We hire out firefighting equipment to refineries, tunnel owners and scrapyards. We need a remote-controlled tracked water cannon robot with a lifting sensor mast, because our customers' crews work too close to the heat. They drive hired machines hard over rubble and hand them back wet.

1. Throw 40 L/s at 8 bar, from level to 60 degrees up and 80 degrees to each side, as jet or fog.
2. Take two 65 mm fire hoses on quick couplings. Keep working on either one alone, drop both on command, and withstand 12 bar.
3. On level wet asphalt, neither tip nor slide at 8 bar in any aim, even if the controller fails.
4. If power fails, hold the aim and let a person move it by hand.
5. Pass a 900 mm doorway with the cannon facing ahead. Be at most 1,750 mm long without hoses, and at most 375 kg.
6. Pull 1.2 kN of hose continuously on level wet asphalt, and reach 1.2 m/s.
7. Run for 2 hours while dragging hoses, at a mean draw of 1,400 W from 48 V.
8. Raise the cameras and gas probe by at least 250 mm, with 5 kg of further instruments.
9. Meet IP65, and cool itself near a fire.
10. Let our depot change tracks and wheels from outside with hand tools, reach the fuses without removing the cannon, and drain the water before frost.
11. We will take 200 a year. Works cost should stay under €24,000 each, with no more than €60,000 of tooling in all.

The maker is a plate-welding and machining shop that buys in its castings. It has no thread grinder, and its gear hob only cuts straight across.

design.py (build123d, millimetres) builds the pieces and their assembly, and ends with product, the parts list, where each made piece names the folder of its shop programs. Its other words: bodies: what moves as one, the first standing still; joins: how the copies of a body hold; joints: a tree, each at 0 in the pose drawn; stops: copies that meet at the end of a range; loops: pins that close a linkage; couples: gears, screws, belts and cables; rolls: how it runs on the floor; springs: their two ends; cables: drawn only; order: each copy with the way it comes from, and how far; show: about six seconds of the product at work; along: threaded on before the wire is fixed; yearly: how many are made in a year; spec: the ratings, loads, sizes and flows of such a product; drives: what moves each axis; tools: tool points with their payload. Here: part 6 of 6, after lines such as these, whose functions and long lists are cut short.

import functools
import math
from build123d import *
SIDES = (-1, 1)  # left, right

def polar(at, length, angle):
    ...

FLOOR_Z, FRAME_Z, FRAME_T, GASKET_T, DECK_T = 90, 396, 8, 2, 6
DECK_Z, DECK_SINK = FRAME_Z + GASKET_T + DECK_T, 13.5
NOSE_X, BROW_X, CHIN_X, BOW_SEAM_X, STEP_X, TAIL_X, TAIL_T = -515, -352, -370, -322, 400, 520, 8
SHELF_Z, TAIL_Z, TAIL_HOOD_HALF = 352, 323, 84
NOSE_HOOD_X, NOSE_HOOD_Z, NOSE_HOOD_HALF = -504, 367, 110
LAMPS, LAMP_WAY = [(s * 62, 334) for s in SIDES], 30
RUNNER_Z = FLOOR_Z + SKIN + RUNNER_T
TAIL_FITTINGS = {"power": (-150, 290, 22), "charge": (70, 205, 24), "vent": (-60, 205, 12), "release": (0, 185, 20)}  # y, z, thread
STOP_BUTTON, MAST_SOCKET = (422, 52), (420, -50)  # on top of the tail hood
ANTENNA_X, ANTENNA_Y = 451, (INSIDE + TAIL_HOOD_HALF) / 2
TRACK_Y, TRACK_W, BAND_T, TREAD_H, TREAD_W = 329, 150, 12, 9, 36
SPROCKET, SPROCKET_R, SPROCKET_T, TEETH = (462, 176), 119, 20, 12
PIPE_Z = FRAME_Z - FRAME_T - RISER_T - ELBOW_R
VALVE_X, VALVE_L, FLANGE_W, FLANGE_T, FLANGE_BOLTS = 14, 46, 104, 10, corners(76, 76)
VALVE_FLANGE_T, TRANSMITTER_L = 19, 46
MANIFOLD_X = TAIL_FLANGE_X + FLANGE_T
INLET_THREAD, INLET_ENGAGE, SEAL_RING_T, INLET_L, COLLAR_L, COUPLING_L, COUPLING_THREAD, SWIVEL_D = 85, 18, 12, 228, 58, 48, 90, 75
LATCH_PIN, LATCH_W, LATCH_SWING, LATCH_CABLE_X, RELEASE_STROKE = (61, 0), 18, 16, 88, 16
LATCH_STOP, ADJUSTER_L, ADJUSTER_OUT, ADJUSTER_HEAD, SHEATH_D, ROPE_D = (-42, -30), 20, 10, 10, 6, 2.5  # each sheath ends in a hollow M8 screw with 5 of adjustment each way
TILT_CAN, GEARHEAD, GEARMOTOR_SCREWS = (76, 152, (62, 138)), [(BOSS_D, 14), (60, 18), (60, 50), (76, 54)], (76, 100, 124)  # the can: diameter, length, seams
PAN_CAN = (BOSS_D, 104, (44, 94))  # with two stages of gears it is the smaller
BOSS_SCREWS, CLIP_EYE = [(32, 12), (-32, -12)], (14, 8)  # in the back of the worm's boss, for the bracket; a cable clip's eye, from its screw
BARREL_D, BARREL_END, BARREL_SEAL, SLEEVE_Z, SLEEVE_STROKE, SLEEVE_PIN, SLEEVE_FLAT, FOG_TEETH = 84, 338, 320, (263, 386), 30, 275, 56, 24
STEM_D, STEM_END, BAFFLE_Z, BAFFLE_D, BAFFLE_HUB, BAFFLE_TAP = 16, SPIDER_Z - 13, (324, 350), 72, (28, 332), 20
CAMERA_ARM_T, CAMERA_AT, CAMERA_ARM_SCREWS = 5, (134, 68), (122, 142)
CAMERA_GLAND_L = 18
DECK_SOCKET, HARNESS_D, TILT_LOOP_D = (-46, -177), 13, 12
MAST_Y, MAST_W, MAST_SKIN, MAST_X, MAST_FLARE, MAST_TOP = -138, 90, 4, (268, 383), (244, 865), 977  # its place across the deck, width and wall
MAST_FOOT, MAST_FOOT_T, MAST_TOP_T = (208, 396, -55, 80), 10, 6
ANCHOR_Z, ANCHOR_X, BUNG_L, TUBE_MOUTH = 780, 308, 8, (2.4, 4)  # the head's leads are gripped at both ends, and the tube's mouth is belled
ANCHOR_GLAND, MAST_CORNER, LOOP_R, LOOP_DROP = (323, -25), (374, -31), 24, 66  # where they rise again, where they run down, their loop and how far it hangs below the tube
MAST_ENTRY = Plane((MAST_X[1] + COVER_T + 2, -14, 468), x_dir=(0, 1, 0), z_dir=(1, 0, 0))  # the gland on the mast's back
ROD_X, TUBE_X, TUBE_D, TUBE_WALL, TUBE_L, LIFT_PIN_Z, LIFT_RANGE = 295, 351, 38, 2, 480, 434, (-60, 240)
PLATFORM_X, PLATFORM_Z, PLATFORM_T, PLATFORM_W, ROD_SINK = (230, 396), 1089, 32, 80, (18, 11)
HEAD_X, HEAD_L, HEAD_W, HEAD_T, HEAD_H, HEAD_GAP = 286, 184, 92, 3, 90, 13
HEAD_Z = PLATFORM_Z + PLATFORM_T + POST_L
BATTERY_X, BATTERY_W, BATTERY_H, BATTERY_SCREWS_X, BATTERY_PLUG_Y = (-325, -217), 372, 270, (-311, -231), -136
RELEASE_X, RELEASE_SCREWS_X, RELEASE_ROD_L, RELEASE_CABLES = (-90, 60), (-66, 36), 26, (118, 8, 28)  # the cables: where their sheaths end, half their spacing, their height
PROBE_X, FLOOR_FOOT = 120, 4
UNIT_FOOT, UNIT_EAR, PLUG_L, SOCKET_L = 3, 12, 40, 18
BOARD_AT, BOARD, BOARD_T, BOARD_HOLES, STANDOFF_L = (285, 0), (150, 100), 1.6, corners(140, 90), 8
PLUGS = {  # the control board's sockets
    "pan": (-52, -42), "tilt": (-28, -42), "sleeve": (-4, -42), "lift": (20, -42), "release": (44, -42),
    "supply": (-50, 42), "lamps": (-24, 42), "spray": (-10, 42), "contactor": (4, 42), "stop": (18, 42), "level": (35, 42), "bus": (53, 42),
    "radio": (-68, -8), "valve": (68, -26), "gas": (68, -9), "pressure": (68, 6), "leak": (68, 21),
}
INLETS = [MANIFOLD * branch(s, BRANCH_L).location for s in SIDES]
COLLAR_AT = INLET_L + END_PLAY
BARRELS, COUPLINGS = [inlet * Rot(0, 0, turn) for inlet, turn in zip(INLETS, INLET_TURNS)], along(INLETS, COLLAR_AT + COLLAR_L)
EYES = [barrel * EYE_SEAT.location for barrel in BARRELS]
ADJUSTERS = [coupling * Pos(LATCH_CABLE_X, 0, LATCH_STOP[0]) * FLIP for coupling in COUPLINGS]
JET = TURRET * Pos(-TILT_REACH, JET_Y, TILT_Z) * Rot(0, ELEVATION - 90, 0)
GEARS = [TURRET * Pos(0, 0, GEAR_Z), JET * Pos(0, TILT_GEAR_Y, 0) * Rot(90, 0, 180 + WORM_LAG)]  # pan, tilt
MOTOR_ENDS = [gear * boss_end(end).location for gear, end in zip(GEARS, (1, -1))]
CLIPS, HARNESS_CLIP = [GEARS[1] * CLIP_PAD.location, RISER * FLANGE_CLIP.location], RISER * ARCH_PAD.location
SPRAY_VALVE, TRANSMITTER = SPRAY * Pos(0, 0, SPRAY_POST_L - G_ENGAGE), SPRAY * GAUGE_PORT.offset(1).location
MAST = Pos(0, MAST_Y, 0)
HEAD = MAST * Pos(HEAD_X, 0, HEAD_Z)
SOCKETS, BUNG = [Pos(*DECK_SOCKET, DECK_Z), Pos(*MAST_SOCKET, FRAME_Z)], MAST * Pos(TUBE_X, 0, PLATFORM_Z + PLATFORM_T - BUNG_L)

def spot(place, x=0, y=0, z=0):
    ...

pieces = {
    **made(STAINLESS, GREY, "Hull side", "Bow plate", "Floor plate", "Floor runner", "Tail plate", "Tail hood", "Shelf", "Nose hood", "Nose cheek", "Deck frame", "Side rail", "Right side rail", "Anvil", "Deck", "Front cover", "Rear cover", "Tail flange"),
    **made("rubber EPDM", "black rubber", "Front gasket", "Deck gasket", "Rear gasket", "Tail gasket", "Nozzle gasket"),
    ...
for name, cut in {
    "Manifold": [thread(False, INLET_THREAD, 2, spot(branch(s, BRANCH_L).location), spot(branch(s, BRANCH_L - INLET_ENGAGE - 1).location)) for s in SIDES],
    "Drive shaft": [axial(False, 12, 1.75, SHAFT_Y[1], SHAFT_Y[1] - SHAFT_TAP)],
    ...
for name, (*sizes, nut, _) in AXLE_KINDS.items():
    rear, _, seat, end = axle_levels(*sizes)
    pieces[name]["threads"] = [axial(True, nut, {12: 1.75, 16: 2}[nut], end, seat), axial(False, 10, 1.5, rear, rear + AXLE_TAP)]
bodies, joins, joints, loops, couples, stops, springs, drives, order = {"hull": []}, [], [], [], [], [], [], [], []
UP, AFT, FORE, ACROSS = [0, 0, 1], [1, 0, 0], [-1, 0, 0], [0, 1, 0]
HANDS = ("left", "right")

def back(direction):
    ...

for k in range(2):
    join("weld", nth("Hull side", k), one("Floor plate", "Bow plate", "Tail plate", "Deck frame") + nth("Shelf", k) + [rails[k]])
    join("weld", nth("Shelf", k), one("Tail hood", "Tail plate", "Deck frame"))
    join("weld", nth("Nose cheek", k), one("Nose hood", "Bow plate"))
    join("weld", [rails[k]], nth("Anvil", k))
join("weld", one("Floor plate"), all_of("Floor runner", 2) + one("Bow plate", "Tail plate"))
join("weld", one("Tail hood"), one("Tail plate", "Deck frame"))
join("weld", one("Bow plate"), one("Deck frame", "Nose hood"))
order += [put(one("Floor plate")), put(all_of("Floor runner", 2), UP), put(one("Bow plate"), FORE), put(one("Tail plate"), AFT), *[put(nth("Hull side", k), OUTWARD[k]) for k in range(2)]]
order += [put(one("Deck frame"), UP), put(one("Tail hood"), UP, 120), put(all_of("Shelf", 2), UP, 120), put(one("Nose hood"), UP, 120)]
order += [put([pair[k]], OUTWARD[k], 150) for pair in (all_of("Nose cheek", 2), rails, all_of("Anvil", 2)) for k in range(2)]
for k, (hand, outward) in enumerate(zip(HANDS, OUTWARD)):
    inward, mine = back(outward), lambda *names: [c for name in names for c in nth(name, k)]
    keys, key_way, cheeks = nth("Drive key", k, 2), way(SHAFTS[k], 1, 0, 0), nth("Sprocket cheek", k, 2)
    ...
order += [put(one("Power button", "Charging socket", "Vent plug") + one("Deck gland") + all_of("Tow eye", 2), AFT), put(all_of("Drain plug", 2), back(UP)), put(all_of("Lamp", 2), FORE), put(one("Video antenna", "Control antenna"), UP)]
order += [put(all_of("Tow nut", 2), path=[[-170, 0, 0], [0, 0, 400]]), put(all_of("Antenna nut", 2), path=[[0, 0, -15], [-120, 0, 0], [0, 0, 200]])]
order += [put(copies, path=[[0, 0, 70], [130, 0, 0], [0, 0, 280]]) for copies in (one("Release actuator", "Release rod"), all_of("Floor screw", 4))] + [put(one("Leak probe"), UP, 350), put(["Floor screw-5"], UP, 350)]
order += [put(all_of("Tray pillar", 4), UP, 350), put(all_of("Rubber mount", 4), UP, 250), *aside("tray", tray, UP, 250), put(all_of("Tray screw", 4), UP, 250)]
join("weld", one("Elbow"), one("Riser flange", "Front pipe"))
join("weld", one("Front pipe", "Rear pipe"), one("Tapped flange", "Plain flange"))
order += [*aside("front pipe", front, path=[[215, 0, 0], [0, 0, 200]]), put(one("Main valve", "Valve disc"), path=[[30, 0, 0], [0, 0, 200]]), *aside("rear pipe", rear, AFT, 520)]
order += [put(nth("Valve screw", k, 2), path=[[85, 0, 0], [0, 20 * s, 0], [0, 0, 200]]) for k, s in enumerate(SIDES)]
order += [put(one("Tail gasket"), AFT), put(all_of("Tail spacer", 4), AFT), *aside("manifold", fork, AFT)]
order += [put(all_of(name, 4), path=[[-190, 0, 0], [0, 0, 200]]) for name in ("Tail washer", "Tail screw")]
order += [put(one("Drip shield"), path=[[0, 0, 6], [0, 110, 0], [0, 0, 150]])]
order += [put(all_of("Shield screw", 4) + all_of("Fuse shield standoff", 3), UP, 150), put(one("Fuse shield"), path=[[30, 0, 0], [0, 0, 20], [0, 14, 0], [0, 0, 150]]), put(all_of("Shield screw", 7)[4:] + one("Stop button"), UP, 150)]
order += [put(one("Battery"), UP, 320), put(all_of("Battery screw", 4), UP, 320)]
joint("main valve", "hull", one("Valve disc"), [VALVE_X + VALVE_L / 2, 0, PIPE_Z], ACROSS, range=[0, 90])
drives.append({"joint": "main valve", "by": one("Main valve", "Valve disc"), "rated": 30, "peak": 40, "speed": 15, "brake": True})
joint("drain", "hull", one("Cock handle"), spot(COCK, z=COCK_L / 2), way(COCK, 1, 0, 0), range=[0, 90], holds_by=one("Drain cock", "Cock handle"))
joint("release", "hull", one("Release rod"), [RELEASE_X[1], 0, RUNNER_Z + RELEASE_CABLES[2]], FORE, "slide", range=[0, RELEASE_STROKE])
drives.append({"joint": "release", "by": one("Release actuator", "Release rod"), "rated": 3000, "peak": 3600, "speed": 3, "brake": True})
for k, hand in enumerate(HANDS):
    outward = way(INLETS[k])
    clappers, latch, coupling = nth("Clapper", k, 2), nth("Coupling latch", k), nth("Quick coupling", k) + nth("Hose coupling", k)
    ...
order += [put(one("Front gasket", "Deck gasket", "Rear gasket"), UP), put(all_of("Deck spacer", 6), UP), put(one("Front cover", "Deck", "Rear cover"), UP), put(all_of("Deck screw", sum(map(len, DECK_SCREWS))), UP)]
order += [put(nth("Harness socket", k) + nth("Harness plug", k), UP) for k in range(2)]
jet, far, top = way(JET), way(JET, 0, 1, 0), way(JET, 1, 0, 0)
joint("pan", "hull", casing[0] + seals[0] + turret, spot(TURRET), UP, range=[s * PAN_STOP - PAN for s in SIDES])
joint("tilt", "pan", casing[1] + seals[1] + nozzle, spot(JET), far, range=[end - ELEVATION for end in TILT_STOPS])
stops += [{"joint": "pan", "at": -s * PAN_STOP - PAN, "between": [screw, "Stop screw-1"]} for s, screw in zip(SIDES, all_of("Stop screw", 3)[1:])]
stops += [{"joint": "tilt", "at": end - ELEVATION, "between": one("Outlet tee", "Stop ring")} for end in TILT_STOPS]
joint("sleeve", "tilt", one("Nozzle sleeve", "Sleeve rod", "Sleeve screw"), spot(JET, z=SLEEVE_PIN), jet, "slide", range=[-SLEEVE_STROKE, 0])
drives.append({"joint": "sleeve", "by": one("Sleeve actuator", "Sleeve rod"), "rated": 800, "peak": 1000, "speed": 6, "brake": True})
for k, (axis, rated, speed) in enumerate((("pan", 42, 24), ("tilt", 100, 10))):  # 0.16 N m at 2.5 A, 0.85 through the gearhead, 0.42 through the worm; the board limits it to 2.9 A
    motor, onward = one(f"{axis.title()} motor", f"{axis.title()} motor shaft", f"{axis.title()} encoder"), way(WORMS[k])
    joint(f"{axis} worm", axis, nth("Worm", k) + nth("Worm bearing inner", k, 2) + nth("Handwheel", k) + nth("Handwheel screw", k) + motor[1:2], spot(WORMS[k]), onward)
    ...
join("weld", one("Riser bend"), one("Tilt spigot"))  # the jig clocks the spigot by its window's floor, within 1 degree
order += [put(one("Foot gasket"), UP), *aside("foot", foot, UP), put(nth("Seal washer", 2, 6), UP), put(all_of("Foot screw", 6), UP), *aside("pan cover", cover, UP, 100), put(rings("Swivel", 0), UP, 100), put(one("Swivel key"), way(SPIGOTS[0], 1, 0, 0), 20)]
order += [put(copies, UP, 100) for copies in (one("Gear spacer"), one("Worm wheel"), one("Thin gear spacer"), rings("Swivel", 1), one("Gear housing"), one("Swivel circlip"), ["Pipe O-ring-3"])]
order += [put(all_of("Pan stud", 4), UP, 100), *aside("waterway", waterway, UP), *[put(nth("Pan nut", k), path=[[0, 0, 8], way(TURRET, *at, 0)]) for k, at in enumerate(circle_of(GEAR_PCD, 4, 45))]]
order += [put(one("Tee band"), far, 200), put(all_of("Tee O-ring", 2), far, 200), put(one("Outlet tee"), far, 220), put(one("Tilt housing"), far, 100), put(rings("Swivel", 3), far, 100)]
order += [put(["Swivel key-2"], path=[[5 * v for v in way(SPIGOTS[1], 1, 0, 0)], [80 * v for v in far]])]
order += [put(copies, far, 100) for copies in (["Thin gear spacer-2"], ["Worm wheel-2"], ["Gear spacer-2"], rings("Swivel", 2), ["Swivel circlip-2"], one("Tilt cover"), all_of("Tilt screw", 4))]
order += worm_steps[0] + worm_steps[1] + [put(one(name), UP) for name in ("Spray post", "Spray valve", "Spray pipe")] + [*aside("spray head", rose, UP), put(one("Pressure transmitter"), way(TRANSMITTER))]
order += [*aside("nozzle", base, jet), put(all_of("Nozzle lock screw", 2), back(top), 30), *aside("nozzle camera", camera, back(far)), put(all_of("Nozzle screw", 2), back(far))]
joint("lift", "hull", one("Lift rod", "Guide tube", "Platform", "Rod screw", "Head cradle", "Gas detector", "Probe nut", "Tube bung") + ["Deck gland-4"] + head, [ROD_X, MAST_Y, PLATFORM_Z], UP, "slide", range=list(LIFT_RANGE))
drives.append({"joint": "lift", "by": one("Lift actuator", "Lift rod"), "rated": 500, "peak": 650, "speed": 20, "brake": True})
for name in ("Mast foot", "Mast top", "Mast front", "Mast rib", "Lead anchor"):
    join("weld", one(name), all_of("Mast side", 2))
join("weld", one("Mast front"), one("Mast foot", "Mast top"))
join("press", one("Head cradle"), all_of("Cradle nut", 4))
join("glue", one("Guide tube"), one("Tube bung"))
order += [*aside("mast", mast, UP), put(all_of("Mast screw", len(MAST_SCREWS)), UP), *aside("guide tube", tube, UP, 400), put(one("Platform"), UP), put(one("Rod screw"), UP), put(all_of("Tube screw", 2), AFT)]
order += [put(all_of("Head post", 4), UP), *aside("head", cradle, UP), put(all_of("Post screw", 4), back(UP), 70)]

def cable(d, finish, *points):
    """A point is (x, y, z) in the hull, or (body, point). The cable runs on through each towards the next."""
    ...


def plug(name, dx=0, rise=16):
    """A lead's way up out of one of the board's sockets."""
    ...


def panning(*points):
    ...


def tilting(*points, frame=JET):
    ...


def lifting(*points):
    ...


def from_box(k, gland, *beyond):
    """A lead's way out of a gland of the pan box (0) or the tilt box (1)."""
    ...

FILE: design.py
def through_clip(body, clip, *runs):
    return [(body, spot(clip, CLIP_EYE[0], run, CLIP_EYE[1])) for run in runs]


def release_cable(k, approach, loop):
    """From the actuator straight out through the tail, by the eye on the barrel, to the adjuster and the latch. loop: its slack, round the inlet's axis."""
    stop, spread, z = RELEASE_CABLES
    s, z, (gland_y, gland_z, _) = SIDES[k], RUNNER_Z + z, TAIL_FITTINGS["release"]
    inside = [(stop, s * spread, z), (stop + 30, s * spread, z), *[(TAIL_X + dx, gland_y + s * (SHEATH_D + 0.4) / 2, gland_z) for dx in (-40, 0, 32)]]
    mouth = ADJUSTER_OUT + ADJUSTER_HEAD
    outside = [*approach, *[spot(EYES[k], x, 0, 10) for x in (-5, 5)], *[spot(INLETS[k], *p) for p in loop], *[spot(ADJUSTERS[k], z=mouth + dz) for dz in (4, -8)]]
    rope = [("release", (RELEASE_X[1] + RELEASE_ROD_L, s * spread, z)), *inside, *outside, (f"{HANDS[k]} latch", spot(COUPLINGS[k], LATCH_CABLE_X, 0, -6))]
    return cable(SHEATH_D, "steel", *inside, *outside), cable(ROPE_D, "steel", *rope)


def head_lead(offset):
    """One of the head's leads: up the mast's corner, over into the anchor's gland, round the rolling loop, and up the guide tube to its bung."""
    anchor, tube, low = Vector(*ANCHOR_GLAND), Vector(TUBE_X, 0), PLATFORM_Z + PLATFORM_T - TUBE_L - LOOP_DROP + LOOP_R
    loop = MAST * Plane(anchor, x_dir=tube - anchor, z_dir=(0, 0, 1)).location
    hanging = [spot(loop, 0, offset, z) for z in (ANCHOR_Z - 70, low + 20)] + [spot(loop, x, offset, z) for x, z in (polar((LOOP_R, low), LOOP_R, a) for a in range(180, 361, 45))]
    rising = [spot(loop, 2 * LOOP_R, offset, low + LOOP_DROP), *[spot(BUNG, z=z) for z in (-50, -24, BUNG_L - 4, BUNG_L + 3)]]
    return [*HEAD_LOOM, *[spot(MAST, *p) for p in OVER_ANCHOR], *hanging, *lifting(*rising)]


def from_battery(dy, dz):
    """Out of the battery's plug, and down under the monitor's socket."""
    x, y, z = BATTERY_X[1], BATTERY_PLUG_Y + dy, RUNNER_Z + BATTERY_H - 23 + dz
    return (x, y, z), (x + 35, y, z - 6), (-110, y + 20, 255 + 3 * dz)


PLUS, MINUS, LEAD, SIGNAL, HOSE = "red rubber", "black rubber", "black rubber", "grey rubber", "#c2b59b rubber"
HOSE_AT = COLLAR_AT + COLLAR_L + COUPLING_L + 184
MONITOR_LOOM = [(190, -84, 332), (120, -130, 345), (40, -172, 340), (-30, -178, 342), (*DECK_SOCKET, DECK_Z - SOCKET_L)]  # the ways along which single leads share one sleeve
HARNESS_LOOP = [(-46, -202, 498), (-42, -290, 544), (-39, -328, 648), *panning((-26, -162, 232))]
MAST_LOOM = [(396, -70, 338), (416, -54, 358), (*MAST_SOCKET, FRAME_Z - SOCKET_L)]
MAST_LEAD = [(*MAST_SOCKET, FRAME_Z + PLUG_L), (426, -66, 464), (444, -120, 468), *[spot(MAST * MAST_ENTRY.location, z=z) for z in (32, 22, -8)], (TUBE_X + 7, MAST_Y - 15, 478), (TUBE_X - 1, MAST_Y - 18, 502)]
HEAD_LOOM = [*MAST_LEAD, (TUBE_X + 11, MAST_Y - 28, 550), *[spot(MAST, *MAST_CORNER, z) for z in (610, ANCHOR_Z - 30, ANCHOR_Z + MAST_TOP_T)]]
OVER_ANCHOR = [(*MAST_CORNER, ANCHOR_Z + 18), (366, -32, ANCHOR_Z + 36), (348, -31, ANCHOR_Z + 44), (331, -28, ANCHOR_Z + 36), *[(*ANCHOR_GLAND, ANCHOR_Z + z) for z in (18, 0, -24)]]
# Supply, and what hangs on it:
# 48 V, 125 A: battery, main fuse, contactor, both motor drivers (36 A rated and 80 A peak each, 16 mm2). Each driver feeds its motor (hybrid lead), its brake (24 V, 0.8 A) and reads its encoder.
# 48 V, 15 A: battery, converter fuse, both converters, which the power button enables.
# 24 V, 5 A, always on: main converter, the board's logic (behind a diode and a capacitor) and the stop button, all inside the hull.
# 24 V, a fuse each: the lamps (0.9 A on 2 A), the spray valve (0.4 A on 1 A), and the regulator of the outside sensors (1 A).
# 24 V, 15 A, switched: the board's large fuse and its stop relay feed the main valve's actuator (0.9 A) and five H-bridges, each limited to the current of its drive's peak force:
#     pan and tilt 2.9 A, sleeve 1.0 A, lift 2.6 A, hose release 2.5 A. The controller reads each one's current and their fault line, and switches a bridge off after 0.3 s at the limit.
# The stop button feeds the coils of contactor and stop relay. Pressed, it drops both without the controller's help, which only reads it: every drive loses power,
#     the track brakes close, and the main valve shuts from its own capacitor in 6 s. Lamps, cameras and radios stay on.
#     The spray valve sits on the monitor's stand pipe, and shuts when power fails; the main valve also shuts when the leak probe is wet.
# 12 V, 5 A: camera converter to both radios; the video radio powers the three cameras over their network leads, each from a current-limited port.
# 5 V for sensors: a regulator of their own feeds inclinometer and leak probe and, through a 0.35 A fuse each, the pan and tilt encoders, the pressure transmitter and the gas detector.
#     The encoders answer on RS-485, the others on the board's inputs; CAN stays in the hull, and goes to the inclinometer, both drivers and the main valve. No short outside stops the tracks.
# The lip of the tilt spigot's window throttles a low jet, so at the rated 8 bar the robot stands at every pan and tilt with the main valve wide open, with or without its controller.
#     The controller throttles that valve only on a slope, or where the transmitter on the spray post reads over 8 bar, and shuts it at 5 degrees of rearing.
cables = [
    cable(9, PLUS, *from_battery(-22, 5), (20, -112, 262), (80, -102, 262), (110, -102, 262)),  # battery to fuse
    cable(9, PLUS, (170, -102, 262), (200, -122, 268), (172, -150, 280), (130, -150, 280)),  # fuse to contactor
    cable(9, PLUS, (130, -160, 293), (185, -165, 290), (232, -160, 268)),  # contactor to left driver
    cable(9, PLUS, (130, -134, 293), (185, -112, 290), (201, -60, 264), (201, 50, 260), (205, 125, 266), (232, 155, 266)),  # and to the right one
    *[cable(9, MINUS, *from_battery(6 * s, -5), (55, -20 + 16 * s, 226), (170, 50 * s, 226), (226, 72 * s, 232), (240, 76 * s, 256), (250, 93 * s, 270)) for s in SIDES],  # battery's minus to the drivers
    cable(6, LEAD, *from_battery(-18, -7), (50, -32, 210), (300, 20, 205), (400, 70, 205), (TAIL_X + TAIL_T - 24, *TAIL_FITTINGS["charge"][:2])),  # charging socket
    cable(6, LEAD, *from_battery(22, 0), (-20, 20, 255), (50, 82, 258), (82, 86, 258)),  # battery to the converters, by way of their fuse
    cable(6, LEAD, (118, 86, 258), (132, 86, 258), (138, 97, 260)),
    cable(5, LEAD, (150, 97, 260), (150, 74, 256)),
    cable(4, LEAD, (178, 165, 262), (205, 190, 275), (330, 192, 262), (400, 120, 262), (410, -90, 262), (450, -148, 284), (TAIL_X + TAIL_T - 36, *TAIL_FITTINGS["power"][:2])),  # power button
    cable(7, LEAD, (178, 110, 262), (208, 90, 270), (228, 62, 272), *plug("supply")[::-1]),  # 24 V to the board
    cable(4, LEAD, (146, 30, 256), (146, 22, 256)),  # 12 V to the radios
    cable(4, LEAD, (116, 46, 254), (94, 26, 256), (92, -26, 256), (110, -42, 256)),
    cable(4, SIGNAL, (182, 0, 258), (200, -4, 268), *plug("radio")[::-1]),  # commands to the board
    cable(4, SIGNAL, *plug("bus"), (336, 68, 272), (330, 93, 270)),  # CAN to the drivers
    cable(4, SIGNAL, (348, 110, 266), (374, 80, 266), (374, -80, 266), (348, -110, 266)),
    *[cable(11, "orange rubber", (275, 93 * s, 268), (268, 72 * s, 254), (264, 68 * s, 216), (262, 74 * s, 184), (262, 94 * s, 176)) for s in SIDES],  # motors
    *[cable(4, LEAD, (236, 93 * s, 256), (224, 78 * s, 248), (218, 72 * s, 222), (208, 90 * s, 186), (205, 110 * s, 176)) for s in SIDES],  # brakes
    *[cable(4, SIGNAL, (242, 93 * s, 251), (234, 81 * s, 244), (226, 82 * s, 214), (180, 100 * s, 184), (172, 128 * s, 176)) for s in SIDES],  # encoders
    cable(4, LEAD, *plug("stop"), (312, 72, 272), (370, 82, 298), (416, 58, 326), (*STOP_BUTTON, FRAME_Z - 44)),  # stop button
    cable(4, LEAD, *plug("contactor"), (270, 14, 272), (232, -24, 272), (218, -70, 273), (210, -112, 280), (176, -143, 294), (130, -147, 294)),  # contactor's coil
    cable(5, LEAD, *plug("valve"), (338, 0, 272), (284, 70, 272), (230, 86, 296), (170, 120, PIPE_Z), (VALVE_X + VALVE_L / 2 + 45, 126, PIPE_Z)),  # main valve
    cable(4, SIGNAL, *plug("level"), (306, 16, 272), (240, -70, 272), (216, -112, 258), (214, -140, 254), (200, -148, 252)),  # inclinometer
    cable(4, SIGNAL, *plug("leak"), (378, 21, 262), (380, 0, 215), (300, -30, 175), (150, -36, 160), (PROBE_X, -36, RUNNER_Z + 16)),
    cable(4, LEAD, *plug("release"), (356, -38, 271), (380, -30, 255), (376, -24, 205), (300, -18, 186), (80, -14, 186), (RELEASE_X[1] - 20, -14, RUNNER_Z + 2 * RELEASE_CABLES[2])),  # release actuator
    *[cable(4, LEAD, *plug("lamps", 2 * s), (254 + 2 * s, 70, 272), (210, 74 + 3 * s, 296), (60, 66 + 3 * s, 300), (-30, 68 + 3 * s, 300), (-190, 196, 295 + 3 * s), (-270, 200, 292 + 3 * s), (-350, 196, 290 + 3 * s), (-425, 40 + 5 * s, 285),
            (-455, 5 * s, 312), (-472, 10 * s, 340), (-480, 44 * s, 346), (NOSE_HOOD_X + 10, *LAMPS[s > 0])) for s in SIDES],
    cable(3, SIGNAL, (182, -46, 262), (198, -70, 270), (240, -86, 300), (380, -100, 310), (440, -146, 316), (ANTENNA_X, -ANTENNA_Y, SHELF_Z - 14)),  # antennas
    cable(3, SIGNAL, (182, 16, 262), (194, 50, 268), (204, 78, 280), (240, 86, 304), (380, 110, 312), (440, 146, 316), (ANTENNA_X, ANTENNA_Y, SHELF_Z - 14)),

    cable(4, LEAD, *plug("lift"), (318, -72, 272), (362, -82, 304), *MAST_LOOM),  # these three leads go to the mast's socket
    cable(4, SIGNAL, *plug("gas"), (372, -36, 270), (386, -70, 292), *MAST_LOOM),
    cable(7, SIGNAL, (182, -66, 256), (206, -82, 276), (300, -84, 308), *MAST_LOOM),  # head cameras
    cable(10, LEAD, *MAST_LOOM),
    cable(10, LEAD, *HEAD_LOOM),
    cable(4, LEAD, *MAST_LEAD, (360, MAST_Y - 6, 518), (364, MAST_Y + 13, 522), (349, MAST_Y + 20, 522)),  # lift actuator
    cable(4, SIGNAL, *head_lead(0), *lifting((346, MAST_Y, 1134), (330, MAST_Y, 1137), (HEAD_X + 10, MAST_Y, 1128), (HEAD_X, MAST_Y, HEAD_Z + HEAD_T - 10))),  # gas detector
    cable(5, SIGNAL, *head_lead(5), *lifting((345, MAST_Y + 3, 1134), (328, MAST_Y + 8, 1137), (290, MAST_Y + 12, 1132), (270, MAST_Y + 20, 1132), (HEAD_X - 20, MAST_Y + 24, 1146), (HEAD_X - 20, MAST_Y + 24, 1165))),  # head cameras
    cable(5, SIGNAL, *head_lead(-5), *lifting((345, MAST_Y - 3, 1134), (332, MAST_Y - 10, 1135), (316, MAST_Y - 18, 1132), (HEAD_X + 20, MAST_Y - 24, 1146), (HEAD_X + 20, MAST_Y - 24, 1165))),

    *[cable(4, LEAD, *plug(name), (BOARD_AT[0] + PLUGS[name][0] - 2, -70, 273), (222, -84, 316), *MONITOR_LOOM) for name in ("pan", "tilt", "sleeve")],  # these six leads go to the monitor's socket
    cable(4, LEAD, *plug("spray"), (266, 14, 272), (244, -70, 273), (216, -84, 316), *MONITOR_LOOM),
    cable(4, SIGNAL, *plug("pressure"), (338, -18, 272), (296, -72, 273), (218, -84, 318), *MONITOR_LOOM),
    cable(5, SIGNAL, (170, -74, 260), (190, -88, 280), (212, -84, 314), *MONITOR_LOOM),
    cable(HARNESS_D, LEAD, *MONITOR_LOOM),
    # The harness alone crosses the pan axis. Its loop is 520 long from the deck's plug to the clip on the arch, which lie 200 apart as drawn, 260 at the left stop and 320 at the right one.
    # It stands outside the circle that arch and gear sweep, and over the whole pan it bends on 58 or more, 4.5 diameters.
    cable(HARNESS_D, LEAD, *[(*DECK_SOCKET, DECK_Z + PLUG_L + z) for z in (0, 6)], *HARNESS_LOOP, *through_clip("pan", HARNESS_CLIP, 12, 0, -12), *panning((18, -68, 236), (54, -32, 243), (78, 4, 236)), *from_box(0, 0, 8)[::-1]),
    cable(6, LEAD, *from_box(0, 2, 8), *panning((96, 128, 112), (108, 140, 78)), *[("pan", spot(MOTOR_ENDS[0], PAN_CAN[0] / 2 + run, 0, 84)) for run in (10, 0)]),  # pan motor and encoder
    cable(4, SIGNAL, *from_box(0, 3, 8), *panning((68, 114, 170)), *[("pan", spot(TRANSMITTER, z=TRANSMITTER_L + z)) for z in (22, 0)]),  # pressure transmitter
    cable(4, LEAD, *from_box(0, 4, 6), *panning((86, 112, 182), (82, 92, 204), (64, 44, 210)), *[("pan", spot(SPRAY_VALVE, 52, 0, z)) for z in (-4, 8)]),  # spray valve
    cable(TILT_LOOP_D, LEAD, *from_box(0, 1, 4), *panning((70, -60, 112), (30, -69, 99)), *through_clip("pan", CLIPS[1], 12, 0, -12), *panning((-68, -76, 97), (-115, -68, 96), (-153, -39, 97)),
          *through_clip("tilt", CLIPS[0], 50, 12, 0, -10), *tilting((96, -8, -44), (84, -19, -62), frame=GEARS[1]), *from_box(1, 0, 4)[::-1]),  # on to the tilting part: 290 between its clips, where it bends on 50 or more
    cable(6, LEAD, *from_box(1, 1, 20), *tilting((-30, 140, 130), (-52, 122, 200), (-80, 102, 230)), *tilting(*[(0, 0, TILT_CAN[1] + z) for z in (18, 6)], frame=MOTOR_ENDS[1])),  # tilt motor and encoder
    cable(5, LEAD, *from_box(1, 2, 20), *tilting((10, 118, 112), (16, 70, 132), (-28, 50, 150), (-58, 4, 166), (-40, -52, 176), (20, -56, 182), (62, -40, 180), (64, -22, 178))),  # sleeve actuator
    cable(5, LEAD, *from_box(1, 3, 14), *tilting((46, 120, 80), (62, 60, 72), (74, -10, 56), (90, -72, 26), (122, -90, 22), (CAMERA_AT[0], -90, CAMERA_AT[1] - CAMERA_GLAND_L))),  # nozzle camera

    *release_cable(0, [(600, -26, 204), (660, -80, 246)], [(-70, 22, 106), (-48, 48, 142), (-4, 60, 166), (44, 44, 186), (78, 12, 204)]),
    *release_cable(1, [(610, 6, 212), (670, 14, 290), (698, 42, 340)], [(62, 38, 130), (84, 8, 192)]),
    cable(68, HOSE, ("left swivel", spot(INLETS[0], z=HOSE_AT)), ("left swivel", spot(INLETS[0], z=HOSE_AT + 230))),  # the ends of the two supply hoses
    cable(68, HOSE, ("right swivel", spot(INLETS[1], z=HOSE_AT)), ("right swivel", spot(INLETS[1], z=HOSE_AT + 60))),
]
RUN = 600
RUN_TURN = -round(math.degrees(RUN / (SPROCKET_R + BAND_T / 2)))

product = {
    "name": "Tracked firefighting robot",
    "yearly": 200,
    "pieces": pieces, "bodies": bodies, "joins": joins, "joints": joints, "stops": stops, "loops": loops, "couples": couples, "springs": springs, "drives": drives, "cables": cables, "order": order,
    "tools": [{"on": "Head cradle-1", "at": spot(HEAD, z=HEAD_H), "payload_kg": 5}],
    "rolls": {"along": FORE, "wheels": []},
    "show": [
        {"move": {"roll": RUN, "left sprocket": RUN_TURN, "right sprocket": RUN_TURN, "lift": 200}, "seconds": 1.5},
        {"move": {"pan": -75, "tilt": -35}, "seconds": 1.5},
        {"move": {"pan": 30, "sleeve": -SLEEVE_STROKE}, "seconds": 1.5},
        {"move": {"pan": 0, "tilt": 0, "sleeve": 0, "lift": 0}, "seconds": 1.5},
    ],
    "spec": {
        "grams": 300000,
        "volts": 48, "watts": 1400, "run_hours": 2, "ip": 65,  # watts: the mean draw while it drags its hoses
        "flows": [{"of": "water", "bar": 8, "in": spot(INLETS[0], z=COLLAR_AT + COLLAR_L + COUPLING_L + 100), "out": spot(JET, z=BAFFLE_Z[1] + 10), "open": {"main valve": 0}, "shut": {"main valve": 90}, "bore": 5}],  # the least way is the ring round the baffle; with one hose alone, the other inlet's clappers shut
        "loads": [{"on": "Nozzle barrel-1", "newtons": 1800, "way": back(jet), "at": spot(JET, z=BARREL_END)}, {"in": "Rear pipe-1", "bar": 12},
                  {"on": "Tail flange-1", "newtons": 4800, "way": AFT, "at": [MANIFOLD_X, 0, PIPE_Z]}],
    },
}
